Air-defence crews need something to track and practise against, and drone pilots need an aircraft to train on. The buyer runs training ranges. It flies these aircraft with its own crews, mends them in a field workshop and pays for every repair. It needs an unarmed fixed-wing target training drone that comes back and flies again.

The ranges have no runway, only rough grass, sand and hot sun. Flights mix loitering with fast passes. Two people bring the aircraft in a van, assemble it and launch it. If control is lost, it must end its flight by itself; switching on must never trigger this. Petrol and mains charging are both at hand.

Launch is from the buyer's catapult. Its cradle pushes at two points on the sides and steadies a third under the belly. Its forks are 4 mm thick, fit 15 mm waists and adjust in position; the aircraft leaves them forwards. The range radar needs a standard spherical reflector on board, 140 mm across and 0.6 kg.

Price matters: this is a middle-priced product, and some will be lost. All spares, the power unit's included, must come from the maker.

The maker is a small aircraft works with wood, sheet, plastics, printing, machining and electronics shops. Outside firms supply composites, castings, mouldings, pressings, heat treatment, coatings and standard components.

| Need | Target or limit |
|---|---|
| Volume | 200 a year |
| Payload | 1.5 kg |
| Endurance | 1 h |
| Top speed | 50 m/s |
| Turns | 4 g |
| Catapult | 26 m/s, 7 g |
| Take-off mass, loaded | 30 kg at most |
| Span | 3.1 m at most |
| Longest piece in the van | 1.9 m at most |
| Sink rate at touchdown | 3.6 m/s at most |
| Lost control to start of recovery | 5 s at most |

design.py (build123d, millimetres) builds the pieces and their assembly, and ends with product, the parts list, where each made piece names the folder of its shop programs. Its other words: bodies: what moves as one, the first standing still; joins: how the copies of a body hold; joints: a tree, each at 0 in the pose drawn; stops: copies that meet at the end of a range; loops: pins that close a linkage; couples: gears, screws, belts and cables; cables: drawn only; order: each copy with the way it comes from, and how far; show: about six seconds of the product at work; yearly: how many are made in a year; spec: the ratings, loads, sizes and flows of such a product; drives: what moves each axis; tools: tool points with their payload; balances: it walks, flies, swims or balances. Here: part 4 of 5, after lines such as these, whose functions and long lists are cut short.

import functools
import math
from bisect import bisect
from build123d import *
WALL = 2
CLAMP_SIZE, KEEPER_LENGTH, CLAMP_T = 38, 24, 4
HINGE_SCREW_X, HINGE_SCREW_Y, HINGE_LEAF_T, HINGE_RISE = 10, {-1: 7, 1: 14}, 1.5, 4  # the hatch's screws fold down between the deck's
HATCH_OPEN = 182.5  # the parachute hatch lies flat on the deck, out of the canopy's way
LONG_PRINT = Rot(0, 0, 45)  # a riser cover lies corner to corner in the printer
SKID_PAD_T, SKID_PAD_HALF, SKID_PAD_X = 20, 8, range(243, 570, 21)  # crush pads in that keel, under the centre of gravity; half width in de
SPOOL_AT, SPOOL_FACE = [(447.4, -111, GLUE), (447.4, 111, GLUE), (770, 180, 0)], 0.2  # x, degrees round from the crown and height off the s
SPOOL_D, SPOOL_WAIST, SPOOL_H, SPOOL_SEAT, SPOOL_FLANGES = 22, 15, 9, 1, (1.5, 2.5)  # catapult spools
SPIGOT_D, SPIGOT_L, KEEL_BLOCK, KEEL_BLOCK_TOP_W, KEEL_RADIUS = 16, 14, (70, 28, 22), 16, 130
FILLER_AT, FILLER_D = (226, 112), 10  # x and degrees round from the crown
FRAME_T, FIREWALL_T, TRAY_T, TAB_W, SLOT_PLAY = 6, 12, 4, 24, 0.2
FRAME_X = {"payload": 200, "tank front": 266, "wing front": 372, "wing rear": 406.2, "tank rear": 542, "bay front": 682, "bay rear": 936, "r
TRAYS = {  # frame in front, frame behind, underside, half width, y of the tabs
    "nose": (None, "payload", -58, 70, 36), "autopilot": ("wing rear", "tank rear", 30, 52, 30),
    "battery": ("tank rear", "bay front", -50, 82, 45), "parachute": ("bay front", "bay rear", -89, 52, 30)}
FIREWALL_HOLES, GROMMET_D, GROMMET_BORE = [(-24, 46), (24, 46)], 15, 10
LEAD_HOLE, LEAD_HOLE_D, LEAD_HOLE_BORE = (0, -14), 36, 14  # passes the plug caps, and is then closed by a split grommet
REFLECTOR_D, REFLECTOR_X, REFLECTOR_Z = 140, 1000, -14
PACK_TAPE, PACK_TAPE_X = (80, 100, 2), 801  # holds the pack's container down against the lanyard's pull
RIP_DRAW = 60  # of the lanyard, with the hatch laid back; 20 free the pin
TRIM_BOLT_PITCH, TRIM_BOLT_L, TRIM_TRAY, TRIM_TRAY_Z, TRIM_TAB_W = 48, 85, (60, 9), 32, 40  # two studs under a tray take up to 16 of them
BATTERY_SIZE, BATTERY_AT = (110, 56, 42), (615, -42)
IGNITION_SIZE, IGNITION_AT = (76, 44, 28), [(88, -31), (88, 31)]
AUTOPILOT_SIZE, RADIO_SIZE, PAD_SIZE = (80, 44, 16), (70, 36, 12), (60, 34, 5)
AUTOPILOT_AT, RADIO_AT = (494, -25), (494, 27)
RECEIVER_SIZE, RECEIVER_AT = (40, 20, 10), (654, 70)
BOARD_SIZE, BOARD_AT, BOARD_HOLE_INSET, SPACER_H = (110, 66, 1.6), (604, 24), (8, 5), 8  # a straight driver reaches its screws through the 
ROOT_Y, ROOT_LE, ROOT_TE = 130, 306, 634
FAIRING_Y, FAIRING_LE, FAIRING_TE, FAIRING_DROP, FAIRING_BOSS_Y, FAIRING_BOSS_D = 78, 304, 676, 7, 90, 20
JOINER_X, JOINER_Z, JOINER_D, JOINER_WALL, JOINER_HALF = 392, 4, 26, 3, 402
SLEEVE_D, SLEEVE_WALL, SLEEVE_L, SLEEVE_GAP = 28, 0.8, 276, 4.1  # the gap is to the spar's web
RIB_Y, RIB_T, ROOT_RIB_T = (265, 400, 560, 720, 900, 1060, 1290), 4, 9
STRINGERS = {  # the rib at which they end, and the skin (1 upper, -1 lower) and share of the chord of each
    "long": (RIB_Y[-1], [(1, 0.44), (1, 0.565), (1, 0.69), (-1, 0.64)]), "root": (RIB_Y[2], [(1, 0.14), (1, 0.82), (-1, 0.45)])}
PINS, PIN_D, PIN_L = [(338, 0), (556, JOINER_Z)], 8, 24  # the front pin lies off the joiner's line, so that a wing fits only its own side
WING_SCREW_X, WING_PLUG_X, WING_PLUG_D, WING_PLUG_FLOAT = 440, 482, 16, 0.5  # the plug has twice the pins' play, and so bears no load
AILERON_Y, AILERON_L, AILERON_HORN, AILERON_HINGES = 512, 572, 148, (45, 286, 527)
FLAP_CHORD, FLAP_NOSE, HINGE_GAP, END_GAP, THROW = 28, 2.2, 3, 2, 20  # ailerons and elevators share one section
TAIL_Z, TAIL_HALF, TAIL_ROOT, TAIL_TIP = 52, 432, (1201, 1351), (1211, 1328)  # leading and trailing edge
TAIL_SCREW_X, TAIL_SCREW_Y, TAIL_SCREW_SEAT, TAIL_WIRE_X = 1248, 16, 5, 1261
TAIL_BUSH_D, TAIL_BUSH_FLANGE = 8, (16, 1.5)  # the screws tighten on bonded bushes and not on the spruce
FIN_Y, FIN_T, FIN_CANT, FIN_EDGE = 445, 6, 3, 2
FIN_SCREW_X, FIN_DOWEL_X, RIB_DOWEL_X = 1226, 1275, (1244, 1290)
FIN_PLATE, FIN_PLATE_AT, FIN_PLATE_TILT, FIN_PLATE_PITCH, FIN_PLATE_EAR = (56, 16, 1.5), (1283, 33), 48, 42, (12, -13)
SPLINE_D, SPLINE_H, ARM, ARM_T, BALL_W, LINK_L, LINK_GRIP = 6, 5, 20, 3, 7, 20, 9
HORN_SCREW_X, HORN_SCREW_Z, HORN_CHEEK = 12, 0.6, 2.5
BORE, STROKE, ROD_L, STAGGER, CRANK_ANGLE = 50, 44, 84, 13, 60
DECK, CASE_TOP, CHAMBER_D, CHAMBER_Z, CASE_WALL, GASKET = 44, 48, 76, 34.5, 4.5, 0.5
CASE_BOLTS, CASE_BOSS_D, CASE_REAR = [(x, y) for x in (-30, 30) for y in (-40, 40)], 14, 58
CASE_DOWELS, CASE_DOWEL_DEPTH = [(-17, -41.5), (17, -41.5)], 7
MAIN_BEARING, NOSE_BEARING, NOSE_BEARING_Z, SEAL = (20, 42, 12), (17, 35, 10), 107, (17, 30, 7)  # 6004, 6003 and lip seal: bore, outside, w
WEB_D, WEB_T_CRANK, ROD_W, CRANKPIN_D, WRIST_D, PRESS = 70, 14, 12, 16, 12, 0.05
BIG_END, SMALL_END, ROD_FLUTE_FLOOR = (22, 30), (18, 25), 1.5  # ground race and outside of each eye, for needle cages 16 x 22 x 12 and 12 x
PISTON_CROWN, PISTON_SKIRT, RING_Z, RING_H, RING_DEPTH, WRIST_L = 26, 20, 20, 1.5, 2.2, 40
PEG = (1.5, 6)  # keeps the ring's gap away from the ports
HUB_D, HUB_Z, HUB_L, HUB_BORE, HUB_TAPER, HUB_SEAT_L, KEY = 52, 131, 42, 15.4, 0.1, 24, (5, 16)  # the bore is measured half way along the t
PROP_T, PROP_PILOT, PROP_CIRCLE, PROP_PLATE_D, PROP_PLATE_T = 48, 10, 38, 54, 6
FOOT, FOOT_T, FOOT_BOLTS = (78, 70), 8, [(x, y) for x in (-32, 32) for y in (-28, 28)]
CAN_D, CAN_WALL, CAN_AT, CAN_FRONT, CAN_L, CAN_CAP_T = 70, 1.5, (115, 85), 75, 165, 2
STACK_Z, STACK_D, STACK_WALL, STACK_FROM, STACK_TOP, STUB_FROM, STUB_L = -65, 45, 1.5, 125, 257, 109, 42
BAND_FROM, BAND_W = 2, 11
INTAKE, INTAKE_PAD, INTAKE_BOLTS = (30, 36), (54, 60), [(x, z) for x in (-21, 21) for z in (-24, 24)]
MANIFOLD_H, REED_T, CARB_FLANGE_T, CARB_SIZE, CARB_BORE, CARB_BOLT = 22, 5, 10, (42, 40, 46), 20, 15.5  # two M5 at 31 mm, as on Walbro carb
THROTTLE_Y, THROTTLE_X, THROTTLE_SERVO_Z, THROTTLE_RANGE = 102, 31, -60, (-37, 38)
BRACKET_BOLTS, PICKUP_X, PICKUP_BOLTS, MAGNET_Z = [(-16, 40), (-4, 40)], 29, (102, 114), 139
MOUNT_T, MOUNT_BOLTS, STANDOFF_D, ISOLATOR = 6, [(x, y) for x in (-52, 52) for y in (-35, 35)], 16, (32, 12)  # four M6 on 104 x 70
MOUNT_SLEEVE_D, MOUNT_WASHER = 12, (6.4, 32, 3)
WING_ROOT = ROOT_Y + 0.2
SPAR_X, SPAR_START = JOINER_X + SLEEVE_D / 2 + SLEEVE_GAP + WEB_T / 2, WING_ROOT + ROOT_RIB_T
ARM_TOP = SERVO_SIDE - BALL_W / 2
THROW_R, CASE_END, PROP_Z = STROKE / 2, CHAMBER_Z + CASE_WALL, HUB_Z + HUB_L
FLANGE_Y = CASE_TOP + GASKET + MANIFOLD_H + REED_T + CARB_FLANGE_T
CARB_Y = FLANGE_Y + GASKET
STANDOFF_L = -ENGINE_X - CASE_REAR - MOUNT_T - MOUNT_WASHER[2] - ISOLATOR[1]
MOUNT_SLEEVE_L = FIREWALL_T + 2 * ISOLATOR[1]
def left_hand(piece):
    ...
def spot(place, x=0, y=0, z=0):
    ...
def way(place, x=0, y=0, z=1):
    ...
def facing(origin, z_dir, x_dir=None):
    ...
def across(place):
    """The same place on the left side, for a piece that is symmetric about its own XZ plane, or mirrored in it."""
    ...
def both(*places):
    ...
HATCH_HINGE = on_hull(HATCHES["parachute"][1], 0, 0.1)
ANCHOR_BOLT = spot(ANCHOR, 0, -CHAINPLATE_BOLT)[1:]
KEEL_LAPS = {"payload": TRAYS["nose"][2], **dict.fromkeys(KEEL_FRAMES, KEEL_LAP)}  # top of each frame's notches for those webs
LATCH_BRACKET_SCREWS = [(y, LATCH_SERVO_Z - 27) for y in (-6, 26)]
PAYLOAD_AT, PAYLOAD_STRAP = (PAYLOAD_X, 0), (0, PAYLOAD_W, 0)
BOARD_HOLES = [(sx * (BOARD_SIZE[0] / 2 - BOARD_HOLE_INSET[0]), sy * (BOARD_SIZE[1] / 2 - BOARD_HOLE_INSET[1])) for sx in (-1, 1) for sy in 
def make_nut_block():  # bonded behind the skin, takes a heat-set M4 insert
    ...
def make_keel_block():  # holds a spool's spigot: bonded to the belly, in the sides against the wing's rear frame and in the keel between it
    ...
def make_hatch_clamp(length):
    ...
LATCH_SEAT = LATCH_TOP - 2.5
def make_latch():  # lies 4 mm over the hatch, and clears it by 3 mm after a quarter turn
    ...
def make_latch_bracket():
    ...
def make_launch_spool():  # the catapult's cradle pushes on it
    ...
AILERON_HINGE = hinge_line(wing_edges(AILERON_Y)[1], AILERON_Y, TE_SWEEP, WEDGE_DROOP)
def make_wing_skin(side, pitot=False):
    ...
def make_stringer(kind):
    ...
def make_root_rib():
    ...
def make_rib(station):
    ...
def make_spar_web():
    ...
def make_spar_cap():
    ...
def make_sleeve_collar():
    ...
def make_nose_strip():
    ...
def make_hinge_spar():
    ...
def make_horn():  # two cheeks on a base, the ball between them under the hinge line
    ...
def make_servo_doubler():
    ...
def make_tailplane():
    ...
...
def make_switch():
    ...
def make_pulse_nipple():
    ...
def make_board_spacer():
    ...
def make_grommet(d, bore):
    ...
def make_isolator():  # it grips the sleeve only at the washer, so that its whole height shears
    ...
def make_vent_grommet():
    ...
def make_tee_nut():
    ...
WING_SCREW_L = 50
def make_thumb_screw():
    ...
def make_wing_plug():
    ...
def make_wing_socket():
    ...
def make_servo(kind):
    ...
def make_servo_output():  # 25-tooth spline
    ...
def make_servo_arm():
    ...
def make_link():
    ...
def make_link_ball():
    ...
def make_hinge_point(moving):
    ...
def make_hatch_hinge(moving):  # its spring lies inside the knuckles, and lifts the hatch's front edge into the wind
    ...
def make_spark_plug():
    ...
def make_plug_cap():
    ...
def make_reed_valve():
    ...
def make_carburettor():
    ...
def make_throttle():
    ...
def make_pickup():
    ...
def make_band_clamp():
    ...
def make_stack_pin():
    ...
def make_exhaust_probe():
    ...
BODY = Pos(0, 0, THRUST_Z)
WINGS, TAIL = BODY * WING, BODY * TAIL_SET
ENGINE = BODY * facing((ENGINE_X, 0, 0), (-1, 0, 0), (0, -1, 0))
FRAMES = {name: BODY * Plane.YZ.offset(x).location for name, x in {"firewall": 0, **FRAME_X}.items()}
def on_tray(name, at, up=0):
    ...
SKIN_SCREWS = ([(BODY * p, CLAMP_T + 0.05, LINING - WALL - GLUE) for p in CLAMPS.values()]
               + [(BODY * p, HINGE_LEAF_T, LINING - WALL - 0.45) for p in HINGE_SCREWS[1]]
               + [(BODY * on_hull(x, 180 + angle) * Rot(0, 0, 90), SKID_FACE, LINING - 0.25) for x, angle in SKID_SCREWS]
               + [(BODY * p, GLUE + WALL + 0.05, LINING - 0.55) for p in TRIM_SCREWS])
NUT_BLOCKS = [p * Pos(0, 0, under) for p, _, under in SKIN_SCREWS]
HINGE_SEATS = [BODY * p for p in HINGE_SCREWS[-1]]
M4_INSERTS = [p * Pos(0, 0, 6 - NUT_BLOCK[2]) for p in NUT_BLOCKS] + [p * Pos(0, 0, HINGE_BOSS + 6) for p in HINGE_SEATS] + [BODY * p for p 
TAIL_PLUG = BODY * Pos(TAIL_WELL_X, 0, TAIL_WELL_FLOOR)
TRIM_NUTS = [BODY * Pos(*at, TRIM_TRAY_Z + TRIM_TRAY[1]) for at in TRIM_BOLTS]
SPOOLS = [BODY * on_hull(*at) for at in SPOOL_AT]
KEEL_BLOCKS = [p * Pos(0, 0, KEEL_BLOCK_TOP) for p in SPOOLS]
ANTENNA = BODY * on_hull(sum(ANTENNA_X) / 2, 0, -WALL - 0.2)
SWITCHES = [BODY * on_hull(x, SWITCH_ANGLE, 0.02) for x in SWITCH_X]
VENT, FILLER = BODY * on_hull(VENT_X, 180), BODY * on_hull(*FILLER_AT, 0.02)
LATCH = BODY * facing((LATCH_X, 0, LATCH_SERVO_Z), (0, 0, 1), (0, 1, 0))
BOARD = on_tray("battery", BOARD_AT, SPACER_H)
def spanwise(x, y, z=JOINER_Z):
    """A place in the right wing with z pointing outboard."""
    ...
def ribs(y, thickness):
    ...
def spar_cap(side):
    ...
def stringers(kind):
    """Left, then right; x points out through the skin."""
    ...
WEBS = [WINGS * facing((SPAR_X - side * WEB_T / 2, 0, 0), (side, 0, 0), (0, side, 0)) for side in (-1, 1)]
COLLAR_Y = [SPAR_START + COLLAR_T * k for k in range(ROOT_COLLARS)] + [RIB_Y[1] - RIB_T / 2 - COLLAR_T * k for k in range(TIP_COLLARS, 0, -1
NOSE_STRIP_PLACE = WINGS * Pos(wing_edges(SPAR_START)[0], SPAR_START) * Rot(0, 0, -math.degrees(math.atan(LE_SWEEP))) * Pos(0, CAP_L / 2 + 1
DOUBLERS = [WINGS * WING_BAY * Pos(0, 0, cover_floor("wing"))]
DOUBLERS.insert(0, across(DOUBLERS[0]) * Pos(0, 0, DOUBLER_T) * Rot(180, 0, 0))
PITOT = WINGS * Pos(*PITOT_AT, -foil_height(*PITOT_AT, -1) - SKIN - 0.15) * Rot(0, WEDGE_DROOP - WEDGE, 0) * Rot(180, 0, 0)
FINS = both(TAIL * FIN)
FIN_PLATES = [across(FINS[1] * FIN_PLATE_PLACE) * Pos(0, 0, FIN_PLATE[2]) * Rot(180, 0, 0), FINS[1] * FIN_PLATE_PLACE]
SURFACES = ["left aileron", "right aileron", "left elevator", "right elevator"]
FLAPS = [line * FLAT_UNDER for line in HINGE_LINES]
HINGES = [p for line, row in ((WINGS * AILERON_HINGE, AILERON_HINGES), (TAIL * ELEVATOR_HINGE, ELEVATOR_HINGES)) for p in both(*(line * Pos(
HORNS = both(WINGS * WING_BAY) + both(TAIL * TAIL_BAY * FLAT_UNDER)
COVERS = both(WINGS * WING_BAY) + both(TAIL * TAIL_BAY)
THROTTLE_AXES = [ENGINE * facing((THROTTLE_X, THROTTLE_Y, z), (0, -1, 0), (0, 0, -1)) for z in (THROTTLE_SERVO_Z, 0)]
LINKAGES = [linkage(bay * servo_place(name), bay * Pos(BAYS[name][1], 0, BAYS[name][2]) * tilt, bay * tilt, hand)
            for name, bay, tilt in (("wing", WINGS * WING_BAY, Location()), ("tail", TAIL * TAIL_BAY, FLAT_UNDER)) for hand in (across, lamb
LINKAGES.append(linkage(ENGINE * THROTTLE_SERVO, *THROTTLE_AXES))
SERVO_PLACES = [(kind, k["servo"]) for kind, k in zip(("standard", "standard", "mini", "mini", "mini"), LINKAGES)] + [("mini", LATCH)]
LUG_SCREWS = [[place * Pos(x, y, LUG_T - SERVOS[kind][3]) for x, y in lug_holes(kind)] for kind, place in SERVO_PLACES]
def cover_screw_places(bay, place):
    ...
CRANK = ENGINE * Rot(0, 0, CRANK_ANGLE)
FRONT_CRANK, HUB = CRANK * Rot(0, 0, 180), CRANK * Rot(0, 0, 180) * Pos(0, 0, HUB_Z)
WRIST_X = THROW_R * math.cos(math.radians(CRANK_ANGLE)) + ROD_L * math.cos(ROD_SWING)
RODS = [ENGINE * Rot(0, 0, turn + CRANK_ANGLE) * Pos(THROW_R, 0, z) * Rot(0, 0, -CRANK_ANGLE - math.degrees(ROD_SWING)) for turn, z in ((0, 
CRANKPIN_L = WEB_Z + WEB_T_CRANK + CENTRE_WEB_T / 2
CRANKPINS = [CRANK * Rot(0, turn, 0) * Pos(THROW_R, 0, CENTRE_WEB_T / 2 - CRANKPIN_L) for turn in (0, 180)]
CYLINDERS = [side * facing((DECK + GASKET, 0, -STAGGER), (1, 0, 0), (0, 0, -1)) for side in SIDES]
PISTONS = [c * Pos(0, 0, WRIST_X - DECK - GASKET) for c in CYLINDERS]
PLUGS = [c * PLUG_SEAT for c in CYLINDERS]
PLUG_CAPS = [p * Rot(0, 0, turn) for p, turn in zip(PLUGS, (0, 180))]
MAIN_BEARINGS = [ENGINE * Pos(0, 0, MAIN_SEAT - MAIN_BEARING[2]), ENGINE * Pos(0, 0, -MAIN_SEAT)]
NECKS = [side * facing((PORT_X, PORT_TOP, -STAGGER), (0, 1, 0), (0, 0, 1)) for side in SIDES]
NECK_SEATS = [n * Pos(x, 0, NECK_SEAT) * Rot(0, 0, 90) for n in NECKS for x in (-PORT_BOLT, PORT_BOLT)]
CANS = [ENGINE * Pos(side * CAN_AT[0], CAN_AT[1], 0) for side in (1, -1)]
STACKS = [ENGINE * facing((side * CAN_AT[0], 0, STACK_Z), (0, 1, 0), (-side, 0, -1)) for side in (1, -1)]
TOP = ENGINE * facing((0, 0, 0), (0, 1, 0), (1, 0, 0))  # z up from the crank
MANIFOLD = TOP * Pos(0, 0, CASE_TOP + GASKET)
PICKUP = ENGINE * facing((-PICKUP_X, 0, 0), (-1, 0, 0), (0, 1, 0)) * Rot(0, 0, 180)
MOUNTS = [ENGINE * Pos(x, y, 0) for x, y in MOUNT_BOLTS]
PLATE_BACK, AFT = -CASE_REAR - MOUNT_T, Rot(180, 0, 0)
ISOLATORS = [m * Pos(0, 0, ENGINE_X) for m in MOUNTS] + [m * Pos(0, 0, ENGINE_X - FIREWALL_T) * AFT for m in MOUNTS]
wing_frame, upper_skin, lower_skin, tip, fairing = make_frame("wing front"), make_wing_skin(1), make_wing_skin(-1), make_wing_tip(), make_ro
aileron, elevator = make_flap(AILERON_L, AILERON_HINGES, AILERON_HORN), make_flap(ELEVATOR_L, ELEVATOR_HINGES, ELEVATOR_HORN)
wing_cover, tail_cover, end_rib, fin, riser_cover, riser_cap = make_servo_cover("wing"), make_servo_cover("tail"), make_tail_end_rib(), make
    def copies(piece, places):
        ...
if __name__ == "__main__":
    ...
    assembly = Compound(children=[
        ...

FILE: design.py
        *copies(make_grommet(GROMMET_D, GROMMET_BORE), [FRAMES["firewall"] * Pos(*at) * AFT for at in FIREWALL_HOLES]),  # Grommet
        FRAMES["firewall"] * Pos(*LEAD_HOLE, FIREWALL_T) * make_grommet(LEAD_HOLE_D, LEAD_HOLE_BORE),  # Lead grommet-1
        VENT * make_vent_grommet(),  # Vent grommet-1
        *copies(make_nut_block(), NUT_BLOCKS),  # Nut block
        *copies(make_insert(4, 6), M4_INSERTS),  # M4 insert
        *copies(make_hatch_clamp(CLAMP_SIZE), [p * Pos(0, 0, 0.05) for p, _, _ in SKIN_SCREWS[:3]]),  # Hatch clamp
        SKIN_SCREWS[3][0] * Pos(0, 0, 0.05) * make_hatch_clamp(KEEPER_LENGTH),  # Hatch keeper-1
        *copies(make_button_screw(4, 16), [p * Pos(0, 0, head) for p, head, _ in SKIN_SCREWS]),  # Clamp screw
        *copies(make_button_screw(4, 12), [p * Pos(0, 0, HINGE_LEAF_T) for p in HINGE_SEATS]),  # Skin screw
        BODY * HATCH_HINGE * make_hatch_hinge(False),  # Hatch hinge-1
        BODY * HATCH_HINGE * make_hatch_hinge(True),  # Hatch hinge leaf-1
        *copies(make_keel_block(), KEEL_BLOCKS),  # Keel block
        *copies(make_insert(6, 8), [p * Pos(0, 0, 8 - KEEL_BLOCK[2]) for p in KEEL_BLOCKS]),  # M6 insert
        *copies(make_launch_spool(), [p * Pos(0, 0, SPOOL_FACE) for p in SPOOLS]),  # Launch spool
        *copies(make_cap_screw(6, 25), [p * Pos(0, 0, SPOOL_FACE + SPOOL_SEAT) for p in SPOOLS]),  # Spool screw
        across(BODY * LONG_PRINT.inverse()) * left_hand(riser_cover),  # Left riser cover-1
        BODY * LONG_PRINT.inverse() * riser_cover,  # Right riser cover-1
        BODY * left_hand(riser_cap),  # Left riser cap-1
        BODY * riser_cap,  # Right riser cap-1
        LATCH * make_latch(),  # Latch-1
        LATCH * Pos(0, 0, LATCH_SEAT) * make_button_screw(3, 16),  # Latch screw-1
        LATCH * make_latch_bracket(),  # Latch bracket-1
        *copies(make_tapping_screw(3.5, 13), [FRAMES["bay front"] * Pos(*at) * AFT for at in LATCH_BRACKET_SCREWS]),  # Latch bracket screw
        on_tray("parachute", (PACK_TAPE_X, 0)) * make_unit(PACK_TAPE),  # Pack tape-1
        BODY * make_parachute(),  # Parachute-1
        BODY * RIP_PIN * make_rip_pin(),  # Rip pin-1
        BODY * Pos(REFLECTOR_X, 0, REFLECTOR_Z) * make_reflector(),  # Radar reflector-1

        on_tray("battery", BATTERY_AT) * make_unit(BATTERY_SIZE),  # Flight battery-1
        on_tray("battery", BATTERY_AT) * make_strap(BATTERY_SIZE),  # Battery strap-1
        on_tray("nose", IGNITION_AT[0]) * make_unit(IGNITION_SIZE),  # Ignition box-1
        on_tray("nose", IGNITION_AT[1]) * make_unit(IGNITION_SIZE),  # Ignition battery-1
        *copies(make_strap(IGNITION_SIZE), [on_tray("nose", at) for at in IGNITION_AT]),  # Ignition strap
        on_tray("nose", PAYLOAD_AT) * make_strap(PAYLOAD_STRAP),  # Payload strap-1
        *copies(make_unit(PAD_SIZE), [on_tray("autopilot", at) for at in (AUTOPILOT_AT, RADIO_AT)]),  # Damping pad
        on_tray("autopilot", AUTOPILOT_AT, PAD_SIZE[2]) * make_unit(AUTOPILOT_SIZE),  # Autopilot-1
        on_tray("autopilot", RADIO_AT, PAD_SIZE[2]) * make_unit(RADIO_SIZE),  # Radio-1
        on_tray("battery", RECEIVER_AT) * make_unit(RECEIVER_SIZE),  # Termination receiver-1
        ANTENNA * make_antenna(),  # Satellite antenna-1
        *copies(make_button_screw(3, 8), [ANTENNA * Pos(side * ANTENNA_PITCH / 2, 0, WALL + 0.15) for side in (-1, 1)]),  # Antenna screw
        BOARD * make_power_board(),  # Power board-1
        *copies(make_board_spacer(), [BOARD * Pos(*at, -SPACER_H) for at in BOARD_HOLES]),  # Board spacer
        *copies(make_cap_screw(3, 6), [BOARD * Pos(*at, BOARD_SIZE[2]) for at in BOARD_HOLES]),  # Board screw
        *copies(make_switch(), SWITCHES),  # Switch
        *copies(make_nut(6, 10, 3.2), SWITCHES),  # Switch nut

        spanwise(JOINER_X, -ROOT_Y) * make_sleeve(2 * ROOT_Y),  # Centre sleeve-1
        spanwise(JOINER_X, -JOINER_HALF) * make_joiner(),  # Joiner-1
        BODY * left_hand(fairing),  # Left fairing-1
        BODY * fairing,  # Right fairing-1
        WINGS * left_hand(upper_skin),  # Left upper skin-1
        WINGS * upper_skin,  # Right upper skin-1
        WINGS * left_hand(lower_skin),  # Left lower skin-1
        WINGS * make_wing_skin(-1, pitot=True),  # Right lower skin-1
        WINGS * left_hand(tip),  # Left tip-1
        WINGS * tip,  # Right tip-1
        *copies(make_root_rib(), ribs(WING_ROOT + ROOT_RIB_T / 2, ROOT_RIB_T)),  # Root rib
        *copies(make_rib(RIB_Y[0]), ribs(RIB_Y[0], RIB_T)),  # Rib A
        *copies(make_rib(RIB_Y[1]), ribs(RIB_Y[1], RIB_T)),  # Rib B
        *copies(make_rib(RIB_Y[2]), ribs(RIB_Y[2], RIB_T)),  # Rib C
        *copies(make_rib(RIB_Y[3]), ribs(RIB_Y[3], RIB_T)),  # Rib D
        *copies(make_rib(RIB_Y[4]), ribs(RIB_Y[4], RIB_T)),  # Rib E
        *copies(make_rib(RIB_Y[5]), ribs(RIB_Y[5], RIB_T)),  # Rib F
        *copies(make_rib(RIB_Y[6]), ribs(RIB_Y[6], RIB_T)),  # Rib G
        *copies(make_spar_web(), WEBS),  # Spar web
        *copies(make_spar_cap(), both(spar_cap(1), spar_cap(-1))),  # Spar cap
        *copies(make_stringer("long"), stringers("long")),  # Long stringer
        *copies(make_stringer("root"), stringers("root")),  # Root stringer
        *copies(make_sleeve(SLEEVE_L), both(spanwise(JOINER_X, WING_ROOT))),  # Wing sleeve
        *copies(make_sleeve_collar(), both(*(spanwise(JOINER_X, y) for y in COLLAR_Y))),  # Sleeve collar
        *copies(make_nose_strip(), both(NOSE_STRIP_PLACE)),  # Nose strip
        *copies(make_sleeve_plug(), both(spanwise(JOINER_X, WING_ROOT + SLEEVE_L - RIB_T))),  # Sleeve plug
        *copies(make_hinge_spar(), both(WINGS * AILERON_HINGE * Pos(0, AILERON_L / 2, 0))),  # Hinge spar
        *copies(make_servo_doubler(), DOUBLERS),  # Servo doubler
        *copies(make_pin(PIN_D, PIN_L), both(*(spanwise(x, SPAR_START - PIN_L, z) for x, z in PINS))),  # Incidence pin
        *copies(make_tee_nut(), both(spanwise(WING_SCREW_X, SPAR_START)) + [FRAMES["tank front"] * Pos(side * ANCHOR_BOLT[0], ANCHOR_BOLT[1], FRAME_T) for side in (-1, 1)] + TRIM_NUTS),  # Tee nut
        *copies(make_thumb_screw(), both(spanwise(WING_SCREW_X, FAIRING_BOSS_Y) * AFT)),  # Wing screw
        *copies(make_wing_plug(), both(spanwise(WING_PLUG_X, WING_ROOT))),  # Wing plug
        *copies(make_wing_socket(), both(spanwise(WING_PLUG_X, ROOT_Y))),  # Wing socket
        PITOT * make_pitot(),  # Pitot-1

        BODY * make_tail_saddle(),  # Tail saddle-1
        TAIL * make_tailplane(),  # Tailplane-1
        TAIL_PLUG * make_tail_connector(False),  # Tail socket-1
        TAIL_PLUG * make_tail_connector(True),  # Tail plug-1
        *copies(make_tail_bush(), both(TAIL * Pos(TAIL_SCREW_X, TAIL_SCREW_Y, TAIL_SCREW_SEAT))),  # Tail bush
        *copies(make_button_screw(4, 20), both(TAIL * Pos(TAIL_SCREW_X, TAIL_SCREW_Y, TAIL_SCREW_SEAT + TAIL_BUSH_FLANGE[1]))),  # Tail screw
        TAIL * left_hand(end_rib),  # Left end rib-1
        TAIL * end_rib,  # Right end rib-1
        *copies(make_pin(4, 20), both(*(TAIL * facing((x, TAIL_HALF - 12.5, 0), (0, 1, 0), (1, 0, 0)) for x in RIB_DOWEL_X))),  # Rib dowel
        FINS[0] * left_hand(fin),  # Left fin-1
        FINS[1] * fin,  # Right fin-1
        *copies(make_pin(4, 12), both(FINS[1] * Pos(FIN_DOWEL_X, -8.2, 0) * Rot(-90, 0, 0)) + [ENGINE * Pos(x, y, -6) for x, y in CASE_DOWELS]),  # Dowel
        *copies(make_tapping_screw(3.5, 16), both(FINS[1] * Pos(FIN_SCREW_X, FIN_T, 0) * Rot(-90, 0, 0))),  # Fin screw
        *copies(make_fin_plate(), FIN_PLATES),  # Fin plate
        *copies(make_tapping_screw(2.2, 6.5), both(*(FINS[1] * p * Pos(0, 0, FIN_PLATE[2]) for p in FIN_PLATE_SCREWS))),  # Fin plate screw

        FLAPS[0] * left_hand(aileron),  # Left aileron-1
        FLAPS[1] * aileron,  # Right aileron-1
        FLAPS[2] * left_hand(elevator),  # Left elevator-1
        FLAPS[3] * elevator,  # Right elevator-1
        COVERS[0] * left_hand(wing_cover),  # Left aileron servo cover-1
        COVERS[1] * wing_cover,  # Right aileron servo cover-1
        COVERS[2] * left_hand(tail_cover),  # Left elevator servo cover-1
        COVERS[3] * tail_cover,  # Right elevator servo cover-1
        *copies(make_wood_screw(3, 12), cover_screw_places("wing", COVERS[1])),  # Wing cover screw
        *copies(make_wood_screw(3, 16), cover_screw_places("tail", COVERS[3])),  # Tail cover screw
        *copies(make_hinge_point(False), HINGES),  # Hinge fork
        *copies(make_hinge_point(True), HINGES),  # Hinge tongue
        *copies(make_horn(), HORNS),  # Horn
        *copies(make_tapping_screw(2.2, 13), [p * Pos(HORN_SCREW_X, 0, HORN_SCREW_Z) for p in HORNS]),  # Horn screw
        *copies(make_servo("standard"), [p for _, p in SERVO_PLACES[:2]]),  # Aileron servo
        *copies(make_servo_output(), [p for _, p in SERVO_PLACES[:2]]),  # Aileron servo output
        *copies(make_servo("mini"), [p for _, p in SERVO_PLACES[2:]]),  # Mini servo
        *copies(make_servo_output(), [p for _, p in SERVO_PLACES[2:]]),  # Mini servo output
        *copies(make_tapping_screw(2.9, 9.5), [p for row in LUG_SCREWS for p in row]),  # Servo screw
        *copies(make_servo_arm(), [k["arm"] for k in LINKAGES] + [LATCH * Rot(0, 0, -90)]),  # Servo arm
        *copies(make_button_screw(3, 6), [k["arm"] * Pos(0, 0, ARM_TOP) for k in LINKAGES]),  # Arm screw
        *copies(make_link(), [k[end] for k in LINKAGES for end in ("line", "far link")]),  # Link
        *copies(make_link_ball(), [k[end] for k in LINKAGES for end in ("line", "far link")]),  # Link ball
        *copies(make_stud(3, LINKAGES[0]["length"]), [k["rod"] for k in LINKAGES[:2]]),  # Aileron pushrod
        *copies(make_stud(3, LINKAGES[2]["length"]), [k["rod"] for k in LINKAGES[2:4]]),  # Elevator pushrod
        LINKAGES[4]["rod"] * make_stud(3, LINKAGES[4]["length"]),  # Throttle pushrod-1
        *copies(make_nut(3, 5.5, 2.4), [k[end] for k in LINKAGES for end in ("near nut", "far nut")]),  # Jam nut
        *copies(make_cap_screw(3, 16), [k["near pin"] * Pos(0, 0, BALL_W / 2) for k in LINKAGES]),  # Ball screw
        *copies(make_nut(3, 5.5, 2.4, 1.6), [k["near pin"] * AFT * Pos(0, 0, BALL_W / 2 + ARM_T) for k in LINKAGES]),  # Ball nut
        LINKAGES[4]["far pin"] * Pos(0, 0, BALL_W / 2) * make_cap_screw(3, 10),  # Throttle screw-1
        *copies(make_cap_screw(3, 16), [k["far pin"] * Pos(0, 0, BALL_W / 2 + HORN_CHEEK) for k in LINKAGES[:4]]),  # Horn bolt
        *copies(make_nut(3, 5.5, 2.4, 1.6), [k["far pin"] * AFT * Pos(0, 0, BALL_W / 2 + HORN_CHEEK) for k in LINKAGES[:4]] + [BOARD * Pos(*at, -SPACER_H - TRAY_T) * AFT for at in BOARD_HOLES]),  # Lock nut

        ENGINE * make_crankcase(1),  # Front crankcase-1
        ENGINE * make_crankcase(-1),  # Rear crankcase-1
        *copies(make_cap_screw(5, 75), [ENGINE * Pos(x, y, PLATE_BACK) * AFT for x, y in CASE_BOLTS]),  # Case screw
        *copies(make_bearing_ring(MAIN_BEARING, True), MAIN_BEARINGS),  # Main bearing outer
        *copies(make_bearing_ring(MAIN_BEARING, False), MAIN_BEARINGS),  # Main bearing inner
        ENGINE * Pos(0, 0, NOSE_BEARING_Z) * make_bearing_ring(NOSE_BEARING, True),  # Nose bearing outer-1
        ENGINE * Pos(0, 0, NOSE_BEARING_Z) * make_bearing_ring(NOSE_BEARING, False),  # Nose bearing inner-1
        ENGINE * Pos(0, 0, case_seats(1)[-1][1] - SEAL[2]) * make_ring(*SEAL),  # Shaft seal-1
        FRONT_CRANK * make_crank(True),  # Front crank-1
        CRANK * AFT * make_crank(False),  # Rear crank-1
        CRANK * make_centre_web(),  # Centre web-1
        *copies(make_pin(CRANKPIN_D, CRANKPIN_L), CRANKPINS),  # Crankpin
        *copies(make_connecting_rod(), RODS),  # Connecting rod
        *copies(make_ring(CRANKPIN_D + 0.03, BIG_END[0], ROD_W), [r * Pos(0, 0, -ROD_W / 2) for r in RODS]),  # Big end bearing
        *copies(make_ring(WRIST_D + 0.03, SMALL_END[0], ROD_W), [r * Pos(ROD_L, 0, -ROD_W / 2) for r in RODS]),  # Small end bearing
        *copies(make_piston(), PISTONS),  # Piston
        *copies(make_piston_ring(), [p * Pos(0, 0, RING_Z + 0.05) for p in PISTONS]),  # Piston ring

        *copies(make_pin(*PEG), [p * PEG_SEAT * Pos(0, 0, PEG_SUNK) for p in PISTONS]),  # Ring peg
        *copies(make_ring(7, WRIST_D, WRIST_L), [p * Rot(0, 90, 0) * Pos(0, 0, -WRIST_L / 2) for p in PISTONS]),  # Wrist pin
        *copies(make_split_ring(11, CLIP_GROOVE[0] - 0.05, 1, 4), [p * Rot(0, turn, 0) * Pos(0, 0, WRIST_L / 2 + 0.15) for p in PISTONS for turn in (90, -90)]),  # Wrist clip
        *copies(make_cylinder(), CYLINDERS),  # Cylinder
        *copies(make_cylinder_gasket(), [c * Pos(0, 0, -GASKET) for c in CYLINDERS]),  # Cylinder gasket
        *copies(make_cap_screw(5, 16), [c * Pos(x, y, FOOT_T) for c in CYLINDERS for x, y in FOOT_BOLTS]),  # Cylinder screw
        *copies(make_spark_plug(), PLUGS),  # Spark plug
        *copies(make_plug_cap(), PLUG_CAPS),  # Plug cap
        FRONT_CRANK * Pos(HUB_BORE / 2 - KEY_DEPTH, 0, KEY_Z) * make_key(),  # Key-1
        HUB * make_drive_hub(),  # Drive hub-1
        HUB * MAGNET * make_pin(6, 3),  # Magnet-1
        HUB * Pos(0, 0, HUB_SEAT_L) * make_ring(13, 24, 2.5),  # Hub washer-1
        HUB * Pos(0, 0, HUB_SEAT_L + 2.5) * make_nut(12, 18, 10.8),  # Hub nut-1
        ENGINE * Pos(0, 0, PROP_Z + PROP_T / 2) * make_propeller(),  # Propeller-1
        ENGINE * Pos(0, 0, PROP_Z + PROP_T) * make_propeller_plate(),  # Propeller plate-1
        *copies(make_ring(5.3, 10, 1), [ENGINE * Pos(x, y, PROP_Z + PROP_T + PROP_PLATE_T) for x, y in PROP_BOLTS]),  # Propeller washer
        *copies(make_cap_screw(5, 65), [ENGINE * Pos(x, y, PROP_Z + PROP_T + PROP_PLATE_T + 1) for x, y in PROP_BOLTS]),  # Propeller screw
        PICKUP * make_pickup(),  # Hall pickup-1
        *copies(make_cap_screw(3, 8), [PICKUP * Pos(0, z, 3) for z in PICKUP_BOLTS]),  # Pickup screw
        TOP * Pos(0, 0, CASE_TOP) * make_intake_gasket(),  # Intake gasket-1
        MANIFOLD * make_manifold(),  # Manifold-1
        MANIFOLD * PULSE * make_pulse_nipple(),  # Pulse nipple-1
        TOP * Pos(0, 0, FLANGE_Y - CARB_FLANGE_T - REED_T) * make_reed_valve(),  # Reed valve-1
        TOP * Pos(0, 0, FLANGE_Y - CARB_FLANGE_T) * make_carburettor_flange(),  # Carburettor flange-1
        TOP * Pos(0, 0, FLANGE_Y) * make_carburettor_gasket(),  # Carburettor gasket-1
        *copies(make_cap_screw(4, 45), [TOP * Pos(*at, FLANGE_Y) for at in INTAKE_BOLTS]),  # Manifold screw
        ENGINE * Pos(0, CARB_Y, 0) * make_carburettor(),  # Carburettor-1
        LINKAGES[4]["lever"] * make_throttle(),  # Throttle-1
        *copies(make_cap_screw(5, 55), [TOP * Pos(0, y, CARB_Y + CARB_SIZE[2]) for y in (-CARB_BOLT, CARB_BOLT)]),  # Carburettor screw
        ENGINE * make_throttle_bracket(),  # Throttle bracket-1
        *copies(make_cap_screw(4, 10), [ENGINE * Pos(*at, PLATE_BACK - 5) * AFT for at in BRACKET_BOLTS]),  # Bracket screw
        *copies(make_exhaust_gasket(), [n * Pos(0, 0, -GASKET) for n in NECKS]),  # Exhaust gasket
        *copies(make_silencer_neck(), NECKS),  # Silencer neck
        CANS[0] * make_silencer_can(1),  # Left silencer can-1
        CANS[1] * make_silencer_can(-1),  # Right silencer can-1
        *copies(make_silencer_cap(), [c * Pos(0, 0, z) for c in CANS for z in (CAN_FRONT - CAN_CAP_T - 0.5, CAN_FRONT - CAN_L + 0.5)]),  # Silencer cap
        *copies(make_bolt_tube(), NECK_SEATS),  # Bolt tube
        *copies(make_cap_screw(5, 16), NECK_SEATS),  # Silencer screw
        *copies(make_outlet_stub(), [s * Pos(0, 0, STUB_FROM) for s in STACKS]),  # Outlet stub
        *copies(make_stack(), [s * Pos(0, 0, STACK_FROM) for s in STACKS]),  # Stack
        *copies(make_stack_pin(), [s * Pos(-STUB_SEAT / 2, 0, STACK_FROM + STACK_PIN_Z) * Rot(0, -90, 0) for s in STACKS]),  # Stack pin
        *copies(make_band_clamp(), [s * Pos(0, 0, STACK_FROM + BAND_FROM) for s in STACKS]),  # Band clamp
        CANS[0] * PROBE * make_exhaust_probe(),  # Exhaust probe-1
        ENGINE * Pos(0, 0, PLATE_BACK) * make_mount_plate(),  # Mount plate-1
        *copies(make_standoff(), [m * Pos(0, 0, PLATE_BACK - STANDOFF_L) for m in MOUNTS]),  # Standoff
        *copies(make_button_screw(6, 20), [m * Pos(0, 0, -CASE_REAR) for m in MOUNTS]),  # Standoff screw
        *copies(make_ring(MOUNT_WASHER[0], MOUNT_SLEEVE_D, MOUNT_SLEEVE_L), [p * Pos(0, 0, ISOLATOR[1] - MOUNT_SLEEVE_L) for p in ISOLATORS[:4]]),  # Mount sleeve
        *copies(make_isolator(), ISOLATORS),  # Isolator
        *copies(make_ring(*MOUNT_WASHER), [p * Pos(0, 0, ISOLATOR[1]) for p in ISOLATORS]),  # Mount washer
        *copies(make_cap_screw(6, 55), [p * Pos(0, 0, ISOLATOR[1] + MOUNT_WASHER[2]) for p in ISOLATORS[4:]]),  # Mount screw
    ])


# ================================================================ product

ORANGE, WHITE, BLACK = "#f5580f paint", "#f2f2ee plastic", "black plastic"
FRONT, BACK, UP, DOWN, LEFT, RIGHT = (-1, 0, 0), (1, 0, 0), (0, 0, 1), (0, 0, -1), (0, -1, 0), (0, 1, 0)
HANDS = ("Left", "Right")
RIB_NAMES = [f"Rib {letter}" for letter in "ABCDEFG"]
FRAME_NAMES = [f"{name.capitalize()} frame" for name in FRAME_X]


def handed(*names):
    return [f"{hand} {name}" for name in names for hand in HANDS]


def made(material, finish, *names, **more):
    return {name: {"folder": name.lower().replace(" ", "_"), "material": material, "finish": finish, **more} for name in names}


def bought(what, finish, material, grams, **more):
    return {"bought": what, "finish": finish, "material": material, "grams": grams, **more}


def thread(d, start, end, male=False, pitch=None):
    return {"male": male, "d": d, "pitch": pitch or PITCH[d], "from": start, "to": end}


STANDARD = {
    "M4 insert": "INSERT M4x6", "M6 insert": "INSERT M6x8", "Clamp screw": "ISO7380 M4x16", "Skin screw": "ISO7380 M4x12", "Spool screw": "ISO4762 M6x25",
    "Chainplate screw": "ISO4762 M6x25", "Trim bolt": f"ROD M6x{TRIM_BOLT_L}", "M6 lock nut": "ISO7040 M6",
    "Latch screw": "ISO7380 M3x16", "Latch bracket screw": "TAPPING 3.5x13", "Antenna screw": "ISO7380 M3x8", "Board screw": "ISO4762 M3x6", "Switch nut": "ISO4035 M6x0.75",
    "Incidence pin": f"ISO2338 {PIN_D}x{PIN_L}", "Tail screw": "ISO7380 M4x20", "Rib dowel": "ISO2338 4x20", "Dowel": "ISO2338 4x12",
    "Fin screw": "TAPPING 3.5x16", "Fin plate screw": "TAPPING 2.2x6.5", "Wing cover screw": "WOOD 3x12", "Tail cover screw": "WOOD 3x16", "Horn screw": "TAPPING 2.2x13",
    "Servo screw": "TAPPING 2.9x9.5", "Arm screw": "ISO7380 M3x6", "Aileron pushrod": f"ROD M3x{LINKAGES[0]['length']}", "Elevator pushrod": f"ROD M3x{LINKAGES[2]['length']}",
    "Throttle pushrod": f"ROD M3x{LINKAGES[4]['length']}", "Jam nut": "ISO4032 M3", "Ball screw": "ISO4762 M3x16", "Ball nut": "ISO10511 M3", "Throttle screw": "ISO4762 M3x10", "Horn bolt": "ISO4762 M3x16", "Lock nut": "ISO10511 M3",
    "Case screw": "ISO4762 M5x75", "Main bearing outer": "BEARING 6004", "Main bearing inner": "BEARING 6004", "Nose bearing outer": "BEARING 6003", "Nose bearing inner": "BEARING 6003",
    "Cylinder screw": "ISO4762 M5x16", "Magnet": "MAGNET 6x3", "Hub washer": "ISO7089 M12", "Hub nut": "ISO4032 M12x1.25", "Propeller washer": "ISO7089 M5",
    "Propeller screw": "ISO4762 M5x65", "Pickup screw": "ISO4762 M3x8", "Manifold screw": "ISO4762 M4x45", "Carburettor screw": "ISO4762 M5x55", "Bracket screw": "ISO4762 M4x10",
    "Silencer screw": "ISO4762 M5x16", "Standoff screw": "ISO7380 M6x20", "Mount screw": "ISO4762 M6x55", "Ring peg": f"ISO2338 {PEG[0]}x{PEG[1]}", "Filler nut": f"ISO4035 M{FILLER_D}x1"}
SERVO, MINI_SERVO = "digital servo 40 x 20 x 38, 7.4 V, 4 N m, steel gears", "digital servo 35 x 15 x 33, 7.4 V, 2 N m, steel gears"
CARBURETTOR, SPLINE = "diaphragm carburettor 20 mm with throttle and pulse pump", [thread(3, (0, 0, SPLINE_H), (0, 0, 0))]
PARACHUTE = "parachute 28 m2 of 25 g/m2 nylon for 30 kg, with slider, packed in its container with a spring pilot chute under a rip pin"
TAIL_CONNECTOR = "keyed push-pull plug and panel socket 12 mm, 6 poles, 3 A"
ARM_THREAD = [thread(3, (ARM, 0, ARM_TOP), (ARM, 0, ARM_TOP - ARM_T))]

pieces = {
    **made("ABS", ORANGE, "Belly", "Deck", "Nose hatch", "Centre hatch", "Parachute hatch", "Nose lip", "Centre lip", *handed("upper skin", "lower skin")),
    **made("ABS", WHITE, "Parachute lip"),
    **made("HDPE", "#e04a0c plastic", "Skid"),
    **made("HDPE", WHITE, "Fuel tank"),
    **made("plywood", "black paint", "Firewall"),
    **made("plywood", "plywood", *FRAME_NAMES, "Longeron", "Keel web", "Trim tray", "Anchor pad", "Bay ramp", "Ramp cheek", *(f"{name.capitalize()} tray" for name in TRAYS), "Root rib", *RIB_NAMES, "Spar web", "Sleeve collar", "Sleeve plug", "Servo doubler"),
    **made("plywood", ORANGE, *handed("fin")),
    **made("spruce", ORANGE, "Tailplane", *handed("aileron", "elevator")),
    **made("spruce", "spruce", "Hinge spar", "Nose strip", "Long stringer", "Root stringer"),
    **made("maple", "#ecd27c paint", "Propeller"),
    **made("PA12", ORANGE, "Tail saddle", "Trim hatch", "Striker", *handed("fairing", "end rib", "aileron servo cover", "elevator servo cover")),
    **made("PA12", WHITE, "Nut block", "Keel block", "Hatch spine", "Hatch frame", "Latch", "Latch bracket", *handed("riser cover", "riser cap", "tip")),
    **made("PA12", BLACK, "Horn", "Throttle bracket"),
    **made("aluminium 7075-T6", "aluminium", "Joiner", "Spar cap"),
    **made("aluminium 7075-T6", "#f2f2ee paint", "Chainplate"),
    **made("aluminium 6061-T6", ORANGE, "Tail bush"),
    **made("mild steel S235", "zinc steel", "Trim weight"),
    **made("foam", "black rubber", "Skid pad"),
    **made("aluminium 5052-H32", "aluminium", "Hatch clamp", "Hatch keeper", "Fin plate", "Silencer cap"),
    **made("aluminium 6061-T6", "aluminium", "Launch spool", "Centre sleeve", "Wing sleeve", "Piston", "Propeller plate", "Manifold", "Carburettor flange", "Silencer neck",
           *handed("silencer can"), "Bolt tube", "Outlet stub", "Stack", "Mount plate", "Standoff", "Drive hub"),
    **made("aluminium A356", "aluminium", "Front crankcase", "Rear crankcase", "Cylinder"),
    **made("alloy steel 42CrMo4", "blackened steel", "Front crank", "Rear crank", "Centre web"),
    **made("case-hardening steel 16MnCr5", "blackened steel", "Connecting rod"),
    **made("card", "card", "Cylinder gasket", "Intake gasket", "Carburettor gasket"),
    **made("copper", "copper", "Exhaust gasket"),
    **made("FR4", "green plastic", "Power board"),
    **{name: {"bought": what, **({"finish": "zinc steel"} if what.startswith(("ISO4762", "ISO7380")) else {})} for name, what in STANDARD.items()},
    "Tank stopper": bought("expanding petrol tank stopper 30 mm with three tubes and felt clunk", "black rubber", "rubber NBR", 35),
    "Tank band": bought("self-adhesive foam tape 6 x 3", "black rubber", "foam", 2),
    "Tank pad": bought("self-adhesive foam pad 60 x 24 x 3", "black rubber", "foam", 1),
    "Filler valve": bought("self-closing petrol filler valve, bush M10 x 1", "aluminium", "aluminium 6061-T6", 8, threads=[thread(FILLER_D, (0, 0, 6), (0, 0, -WALL), True, 1)]),
    "Pulse nipple": bought("hose nipple M5 for 3 mm hose", "brass", "brass C360", 2, threads=[thread(5, (0, 0, 0), (0, 0, -6), True)]),
    "Mount sleeve": bought(f"steel spacer sleeve {MOUNT_SLEEVE_D} x {MOUNT_WASHER[0]} x {MOUNT_SLEEVE_L}", "zinc steel", "mild steel S235", 23),
    "Grommet": bought("cable grommet 15 x 10", "black rubber", "rubber NBR", 1),
    "Lead grommet": bought("split cable grommet 36 x 14", "black rubber", "rubber NBR", 14),
    "Eye bolt": bought("shoulder eye bolt M6 x 20, eye 10", "steel", "stainless steel 316", 16, threads=[thread(6, (0, 0, 0), (0, 0, -20), True)]),
    "Tail socket": bought(TAIL_CONNECTOR, BLACK, "PA6", 4),
    "Tail plug": bought(TAIL_CONNECTOR, BLACK, "PA6", 4),
    "Vent grommet": bought("cable grommet 8 x 5", "black rubber", "rubber NBR", 0.3),
    "Hatch hinge": bought("spring hinge 38 mm, folding flat", "aluminium", "stainless steel 304", 12),
    "Hatch hinge leaf": bought("spring hinge 38 mm, folding flat", "aluminium", "stainless steel 304", 9),
    "Parachute": bought(PARACHUTE, "#d8d8d0 fabric", "fabric", 1250),  # hand packed, 0.43 g/cm3
    "Rip pin": bought(PARACHUTE, "steel", "stainless steel 304", 3),
    "Pack tape": bought("self-adhesive hook-and-loop patch 80 x 100", "black fabric", "fabric", 5),
    "Radar reflector": bought("Luneberg lens radar reflector 140 mm", WHITE, "PS", 600),  # graded foam, 0.42 g/cm3
    "Flight battery": bought("Li-ion battery 2S 7.4 V 15 Ah with protection and thermistor, XT60 plug", "#2b59a8 plastic", "PVC", 460),
    "Ignition battery": bought("Li-ion battery 2S 7.4 V 5 Ah with protection and thermistor", "#2b59a8 plastic", "PVC", 155),
    "Ignition box": bought("twin CDI ignition 7.4 V 6 W with thermocouple input", "aluminium", "aluminium 6061-T6", 170),
    "Battery strap": bought("hook-and-loop strap 20 x 250 with adhesive patch for the pack", "black fabric", "fabric", 5),
    "Ignition strap": bought("hook-and-loop strap 20 x 200 with adhesive patch for the pack", "black fabric", "fabric", 4),
    "Payload strap": bought("hook-and-loop strap 20 x 450 with buckle", "black fabric", "fabric", 9),
    "Damping pad": bought("self-adhesive damping foam pad 60 x 34 x 5", "black rubber", "foam", 3),
    "Autopilot": bought("autopilot module 5 V 2 W with gyros, accelerometers and barometer", BLACK, "ABS", 75),
    "Radio": bought("radio link module 5 V 2 W with aerial", BLACK, "ABS", 55),
    "Termination receiver": bought("self-adhesive flight termination receiver 7.4 V 0.3 W with aerial, on a band of its own", BLACK, "ABS", 15),
    "Satellite antenna": bought("satellite receiver with antenna and compass 5 V 0.3 W", BLACK, "ABS", 40, threads=[thread(3, (x, 0, 0), (x, 0, -8)) for x in (-ANTENNA_PITCH / 2, ANTENNA_PITCH / 2)]),
    "Pitot": bought("pitot tube with airspeed sensor 5 V 0.1 W", "aluminium", "aluminium 6061-T6", 12),
    "Switch": bought("sealed toggle switch 5 A, bush M6 x 0.75", "chrome", "brass C360", 5, threads=[thread(6, (0, 0, 5), (0, 0, -WALL), True, 0.75)]),
    "Board spacer": bought("hexagon standoff M3 x 8 + 8", "brass", "brass C360", 1.6, threads=[thread(3, (0, 0, SPACER_H), (0, 0, 2)), thread(3, (0, 0, 0), (0, 0, -SPACER_H), True)]),
    "Tee nut": bought("tee nut M6 x 8", "zinc steel", "mild steel S235", 3, threads=[thread(6, (0, 0, 1.2), (0, 0, -8))]),
    "Wing screw": bought(f"knurled thumb screw M6 x {WING_SCREW_L} with nylon locking patch", "zinc steel", "mild steel S235", 25, threads=[thread(6, (0, 0, 0), (0, 0, -WING_SCREW_L), True)]),
    "Wing plug": bought("keyed round plug, 7 poles, 5 A", BLACK, "PA6", 5),
    "Wing socket": bought("keyed round socket with floating contacts, 7 poles, 5 A", BLACK, "PA6", 5),
    "Hinge fork": bought("pinned hinge point 3 mm", "#f5580f plastic", "PA6", 0.3),
    "Hinge tongue": bought("pinned hinge point 3 mm", "#f5580f plastic", "PA6", 0.2),
    "Aileron servo": bought(SERVO, BLACK, "aluminium 6061-T6", 72),
    "Aileron servo output": bought(SERVO, "steel", "steel C45", 3, threads=SPLINE),
    "Mini servo": bought(MINI_SERVO, BLACK, "aluminium 6061-T6", 42),
    "Mini servo output": bought(MINI_SERVO, "steel", "steel C45", 3, threads=SPLINE),
    "Servo arm": bought("servo arm 25T, 20 mm, M3", "aluminium", "aluminium 6061-T6", 3, threads=ARM_THREAD),
    "Link": bought("ball link M3", BLACK, "PA6", 1, threads=[thread(3, (LINK_L, 0, 0), (LINK_L - LINK_GRIP - 1, 0, 0))]),
    "Link ball": bought("ball link M3", "brass", "brass C360", 1.5),
    "Shaft seal": bought("lip seal 17 x 30 x 7", "black rubber", "rubber FKM", 6),
    "Crankpin": bought("hardened and ground roller 16 x 40, 0 to -0.004", "steel", "bearing steel 100Cr6", 63),
    "Big end bearing": bought("crankpin needle cage KZK 16 x 22 x 12, silver plated, C0 12.5 kN", "steel", "bearing steel 100Cr6", 10),
    "Small end bearing": bought("piston-pin needle cage KBK 12 x 18 x 12, C0 10 kN", "steel", "bearing steel 100Cr6", 8),
    "Piston ring": bought("pegged two-stroke piston ring 50 x 1.5", "blackened steel", "spring steel", 3.5, flexible=True),
    "Wrist pin": bought("hardened wrist pin 12 x 40", "steel", "bearing steel 100Cr6", 23),
    "Wrist clip": bought("wrist pin circlip 12 mm", "blackened steel", "spring steel", 0.3, flexible=True),
    "Spark plug": bought("spark plug CM-6, M10 x 1", WHITE, "mild steel S235", 14, threads=[thread(10, (0, 0, 0), (0, 0, -8.6), True, 1)]),
    "Plug cap": bought("screened spark plug cap CM-6, 90 deg", "chrome", "stainless steel 304", 20),
    "Key": bought("parallel key DIN 6885 A 5 x 5 x 16", "steel", "steel C45", 3),
    "Hall pickup": bought("Hall ignition pickup 5 V", BLACK, "PA6", 5),
    "Reed valve": bought("reed valve block, four petals, rubber-faced flange", BLACK, "PA6-GF30", 30),
    "Carburettor": bought(CARBURETTOR, "aluminium", "aluminium A380", 190),
    "Throttle": bought(CARBURETTOR, "zinc steel", "mild steel S235", 20, threads=ARM_THREAD),
    "Band clamp": bought("spring-loaded exhaust band clamp 45", "#7d6f58 paint", "stainless steel 304", 20),
    "Stack pin": bought("headed pin ISO 2341 A 4 x 8", "steel", "stainless steel 304", 1),
    "Exhaust probe": bought("type K thermocouple 3 mm with weld-on aluminium bush", "aluminium", "aluminium 6061-T6", 3),
    "Isolator": bought("stepped rubber mount bush 32 x 12 x 14, relieved bore, collar 22 x 5.5, 40 Shore A", "black rubber", "rubber NBR", 11),
    "Mount washer": bought("snubbing washer 6.4 x 32 x 3", "zinc steel", "mild steel S235", 18),
    "Eye washer": bought("large washer DIN 440 M6", "zinc steel", "mild steel S235", 5),
}
pieces["Front crank"]["threads"] = [thread(12, (0, 0, HUB_Z + HUB_SEAT_L + 1), (0, 0, PROP_Z - 3), True, 1.25)]


def n(name, *numbers):
    return [f"{name}-{k}" for k in numbers or (1,)]


def share(name, k, each):
    """The k-th set of so many copies."""
    return n(name, *range(each * k + 1, each * k + each + 1))


def joined(how, piece, *others):
    return [[piece, other, how] for other in others]


def put(names, direction=None, travel=30, **more):
    return {"put": [names] if isinstance(names, str) else list(names), **({"from": direction, "travel": travel} if direction else {}), **more}


def group(name, *steps):
    return {"group": name, "steps": list(steps)}


def hinge(name, on, moves, at, axis, **more):
    return {"name": name, "type": "hinge", "on": on, "moves": moves, "at": at, "axis": axis, **more}


bodies = {"airframe": []}
joins, joints, loops, drives = [], [], [], []
SERVO_NAMES = [(f"{kind}-{k}", f"{kind} output-{k}") for kind, count in (("Aileron servo", 2), ("Mini servo", 4)) for k in range(1, count + 1)]
LUG_SCREW_NAMES = [n("Servo screw", *range(1 + sum(map(len, LUG_SCREWS[:k])), 1 + sum(map(len, LUG_SCREWS[:k + 1])))) for k in range(len(LUG_SCREWS))]
LIP_SCREWS, BELLY_SCREWS = range(1, 7), range(7, len(SKIN_SCREWS) + 1)  # numbers of the nut blocks, their inserts and their screws
SPINE_INSERTS, SADDLE_INSERTS = (n("M4 insert", len(NUT_BLOCKS) + k, len(NUT_BLOCKS) + k + 1) for k in (1, 3))
PUSHRODS = n("Aileron pushrod", 1, 2) + n("Elevator pushrod", 1, 2) + n("Throttle pushrod")

# ---- Ailerons, elevators and throttle: servo, pushrod and lever make a parallelogram
for k, (name, link) in enumerate(zip([*SURFACES, "throttle"], LINKAGES)):
    axis, travel = way(link["pivot"], 0, 1, 0), (-THROW, THROW) if k < 4 else THROTTLE_RANGE
    near_ball, far_ball = share("Link ball", k, 2)
    bodies[f"{name} arm"] = [SERVO_NAMES[k][1], f"Servo arm-{k + 1}", f"Arm screw-{k + 1}", near_ball, f"Ball screw-{k + 1}", f"Ball nut-{k + 1}"]
    bodies[f"{name} pushrod"] = [PUSHRODS[k], *share("Link", k, 2), *share("Jam nut", k, 2)]
    joins += joined("press", SERVO_NAMES[k][1], f"Servo arm-{k + 1}")  # a 25-tooth spline
    if k < 4:
        flap = f"{name.capitalize()}-1"
        bodies[name] = [flap, *share("Hinge tongue", k, 3), f"Horn-{k + 1}", f"Horn screw-{k + 1}", far_ball, f"Horn bolt-{k + 1}", f"Lock nut-{k + 1}"]
        joins += joined("glue", flap, f"Horn-{k + 1}", *share("Hinge tongue", k, 3)) + joined("glue", f"Hinge spar-{k + 1}" if k < 2 else "Tailplane-1", *share("Hinge fork", k, 3))
    else:
        bodies[name] = ["Throttle-1", far_ball, "Throttle screw-1"]
    joints += [hinge(name, "airframe", name, spot(HINGES[3 * k + 1] if k < 4 else THROTTLE_AXES[1]), axis, range=travel),
               hinge(f"{name} servo", "airframe", f"{name} arm", spot(link["pivot"]), axis, range=travel),
               hinge(f"{name} link", f"{name} arm", f"{name} pushrod", spot(link["line"]), axis)]
    loops.append({"between": [f"{name} pushrod", name], "at": spot(link["far link"]), "axis": axis})
    drives.append({"joint": f"{name} servo", "by": SERVO_NAMES[k], "rated": 2 if k < 2 else 1, "peak": 4 if k < 2 else 2, "speed": 400})

# ---- Parachute latch and hatch
bodies["latch"] = [SERVO_NAMES[5][1], "Servo arm-6", "Latch-1", "Latch screw-1"]
joins += joined("press", SERVO_NAMES[5][1], "Servo arm-6")  # a 25-tooth spline
bodies["parachute hatch"] = ["Parachute hatch-1", "Hatch hinge leaf-1", "Hatch spine-1", "Striker-1", *SPINE_INSERTS, *n("Skin screw", 1, 2)]
joints += [hinge("latch", "airframe", "latch", spot(LATCH), UP, range=(0, 90)),
           hinge("parachute hatch", "airframe", "parachute hatch", spot(BODY * HATCH_HINGE, z=HINGE_RISE), RIGHT, range=(0, HATCH_OPEN), after={"latch": 90},
                 holds_by="load")]  # the hinge's own spring lifts it, and the airflow lays it on the deck
drives.append({"joint": "latch", "by": SERVO_NAMES[5], "rated": 1, "peak": 2, "speed": 400})
bodies["rip pin"] = ["Rip pin-1"]
joints.append({"name": "rip pin", "type": "slide", "on": "airframe", "moves": "rip pin", "at": spot(BODY * RIP_PIN), "axis": BACK, "range": (0, RIP_DRAW), "comes_out": True})
couples = [{"follows": "rip pin", "drive": "parachute hatch", "ratio": RIP_DRAW / HATCH_OPEN, "cable": True}]

# ---- Engine
bodies["crankshaft"] = ["Front crank-1", "Rear crank-1", "Centre web-1", *n("Crankpin", 1, 2), *n("Main bearing inner", 1, 2), "Nose bearing inner-1", "Key-1", "Drive hub-1", "Magnet-1",
                        "Hub washer-1", "Hub nut-1", "Propeller-1", "Propeller plate-1", *share("Propeller washer", 0, 6), *share("Propeller screw", 0, 6)]
joints.append(hinge("propeller", "airframe", "crankshaft", spot(ENGINE), FRONT))
# 7000 rpm is the engine's limit. At rated torque the propeller holds it to 3300 rpm at rest (220 N of thrust) and to 5300 rpm at the top speed of 50 m/s.
drives.insert(0, {"joint": "propeller", "by": ["Cylinder-1", "Piston-1"], "rated": 11, "peak": 13, "speed": 7000 * 6})  # both cylinders give this torque
for k, hand in enumerate(("left", "right")):
    rod, piston, can = f"Connecting rod-{k + 1}", f"Piston-{k + 1}", f"{HANDS[k]} silencer can-1"
    bodies[f"{hand} rod"] = [rod, f"Big end bearing-{k + 1}", f"Small end bearing-{k + 1}"]
    bodies[f"{hand} piston"] = [piston, f"Piston ring-{k + 1}", f"Ring peg-{k + 1}", f"Wrist pin-{k + 1}", *share("Wrist clip", k, 2)]
    joints += [hinge(f"{hand} big end", "crankshaft", f"{hand} rod", spot(RODS[k]), FRONT),
               {"name": f"{hand} piston", "type": "slide", "on": "airframe", "moves": f"{hand} piston", "at": spot(PISTONS[k]), "axis": way(PISTONS[k]),
                "range": (ROD_L - THROW_R - WRIST_X, ROD_L + THROW_R - WRIST_X)}]
    loops.append({"between": [f"{hand} rod", f"{hand} piston"], "at": spot(PISTONS[k]), "axis": FRONT})
    joins += joined("press", piston, f"Ring peg-{k + 1}") + joined("snap", piston, f"Piston ring-{k + 1}", *share("Wrist clip", k, 2))
    joins += joined("press", f"Crankpin-{k + 1}", "Centre web-1", ("Rear crank-1", "Front crank-1")[k])
    joins += joined("press", f"Spark plug-{k + 1}", f"Plug cap-{k + 1}")  # pushed on over a spring ring
    joins += joined("weld", can, f"Silencer neck-{k + 1}", f"Outlet stub-{k + 1}", *share("Silencer cap", k, 2), *share("Bolt tube", k, 2))  # TIG
    joins += joined("clamp", f"Stack-{k + 1}", f"Band clamp-{k + 1}")
joins += joined("weld", "Left silencer can-1", "Exhaust probe-1")
# The case grows more than its bearings when hot, so their outer rings are also set in retaining compound
joins += joined("press", "Front crankcase-1", "Main bearing outer-1", "Nose bearing outer-1", "Shaft seal-1", *n("Dowel", 3, 4)) + joined("press", "Rear crankcase-1", "Main bearing outer-2")
joins += joined("press", "Front crank-1", "Main bearing inner-1", "Nose bearing inner-1") + joined("press", "Rear crank-1", "Main bearing inner-2") + joined("glue", "Drive hub-1", "Magnet-1")

# ---- Fuselage
FRAME_COPIES = [f"{name}-1" for name in FRAME_NAMES]
TANK_FOAM = {"Wing front": "Tank band-1", "Wing rear": "Tank band-2", "Tank front": "Tank pad-1", "Tank rear": "Tank pad-2"}
joins += [j for shell in ("Belly-1", "Deck-1") for j in joined("glue", shell, "Firewall-1", *FRAME_COPIES, *n("Longeron", 1, 2))] + joined("glue", "Belly-1", "Deck-1")
joins += [j for longeron in n("Longeron", 1, 2) for j in joined("glue", longeron, "Firewall-1", *FRAME_COPIES)]
joins += [j for web in n("Keel web", 1, 2) for j in joined("glue", web, "Belly-1", "Firewall-1", "Nose tray-1", "Parachute tray-1", "Bay rear frame-1", "Keel block-3", *(f"{name.capitalize()} frame-1" for name in KEEL_LAPS))]
joins += joined("glue", "Trim tray-1", "Reflector frame-1", "Tail frame-1") + joined("press", "Trim tray-1", *n("Tee nut", 5, 6)) + joined("glue", "Wing rear frame-1", *n("Keel block", 1, 2))
joins += [j for k in (1, 2) for j in joined("glue", f"Anchor pad-{k}", "Tank front frame-1", "Deck-1", f"Chainplate-{k}")] + joined("press", "Tank front frame-1", *n("Tee nut", 3, 4))
joins += [j for cheek in n("Ramp cheek", 1, 2) for j in joined("glue", cheek, "Bay ramp-1", "Bay rear frame-1", "Parachute tray-1")] + joined("glue", "Belly-1", *share("Skid pad", 0, len(SKID_PAD_X)))
joins += [j for name, row in TRAYS.items() for j in joined("glue", f"{name.capitalize()} tray-1", *(f"{f.capitalize()} frame-1" if f else "Firewall-1" for f in row[:2]))]
joins += joined("glue", "Deck-1", "Nose lip-1", "Centre lip-1", "Parachute lip-1", "Tail saddle-1", *(f"{name}-1" for name in handed("fairing", "riser cover", "riser cap")))
joins += joined("glue", "Nose lip-1", *n("Nut block", 1, 2)) + joined("glue", "Centre lip-1", *n("Nut block", 3, 4)) + joined("glue", "Parachute lip-1", *n("Nut block", 5, 6))
joins += joined("glue", "Parachute hatch-1", "Hatch spine-1", "Striker-1") + joined("glue", "Centre hatch-1", "Hatch frame-1") + joined("glue", "Battery tray-1", "Termination receiver-1")
joins += joined("glue", "Belly-1", *n("Nut block", *BELLY_SCREWS), *n("Keel block", 1, 2, 3)) + joined("glue", "Centre sleeve-1", "Left fairing-1", "Right fairing-1", "Wing front frame-1", "Wing rear frame-1")
# The inserts are knurled and melted in
joins += [[f"Nut block-{k}", f"M4 insert-{k}", "press"] for k in range(1, len(NUT_BLOCKS) + 1)] + [[f"Keel block-{k}", f"M6 insert-{k}", "press"] for k in (1, 2, 3)]
joins += joined("press", "Hatch spine-1", *SPINE_INSERTS) + joined("press", "Tail saddle-1", *SADDLE_INSERTS)
joins += joined("glue", "Tail saddle-1", "Tail socket-1") + joined("glue", "Tailplane-1", *n("Tail bush", 1, 2)) + joined("tie", "Payload strap-1", "Nose tray-1")
joins += joined("press", "Firewall-1", *n("Grommet", 1, 2), "Lead grommet-1") + joined("press", "Fuel tank-1", "Tank stopper-1")
joins += joined("glue", "Pack tape-1", "Parachute tray-1", "Parachute-1")  # the container stays in the bay; the canopy leaves it in its bag
joins += joined("glue", "Damping pad-1", "Autopilot tray-1", "Autopilot-1") + joined("glue", "Damping pad-2", "Autopilot tray-1", "Radio-1")
joins += joined("tie", "Battery strap-1", "Battery tray-1", "Flight battery-1") + joined("tie", "Ignition strap-1", "Nose tray-1", "Ignition box-1") + joined("tie", "Ignition strap-2", "Nose tray-1", "Ignition battery-1")
joins += [[f"{frame} frame-1", foam, "glue"] for frame, foam in TANK_FOAM.items()] + joined("glue", "Right lower skin-1", "Pitot-1") + joined("press", "Belly-1", "Vent grommet-1")

# ---- Wings and tail
# The skins are bonded to the spar caps with polyurethane, up to 2 mm thick, and to stringers. Where the joiner ends, these leave 35 mm of the upper skin free behind the spar.
# Such a strip buckles at 0.44 %; 4 g compress it by 0.15 %, and sun adds 0.14
def stringer_names(k):
    return [name for kind, (_, rows) in STRINGERS.items() for name in share(f"{kind.capitalize()} stringer", k, len(rows))]
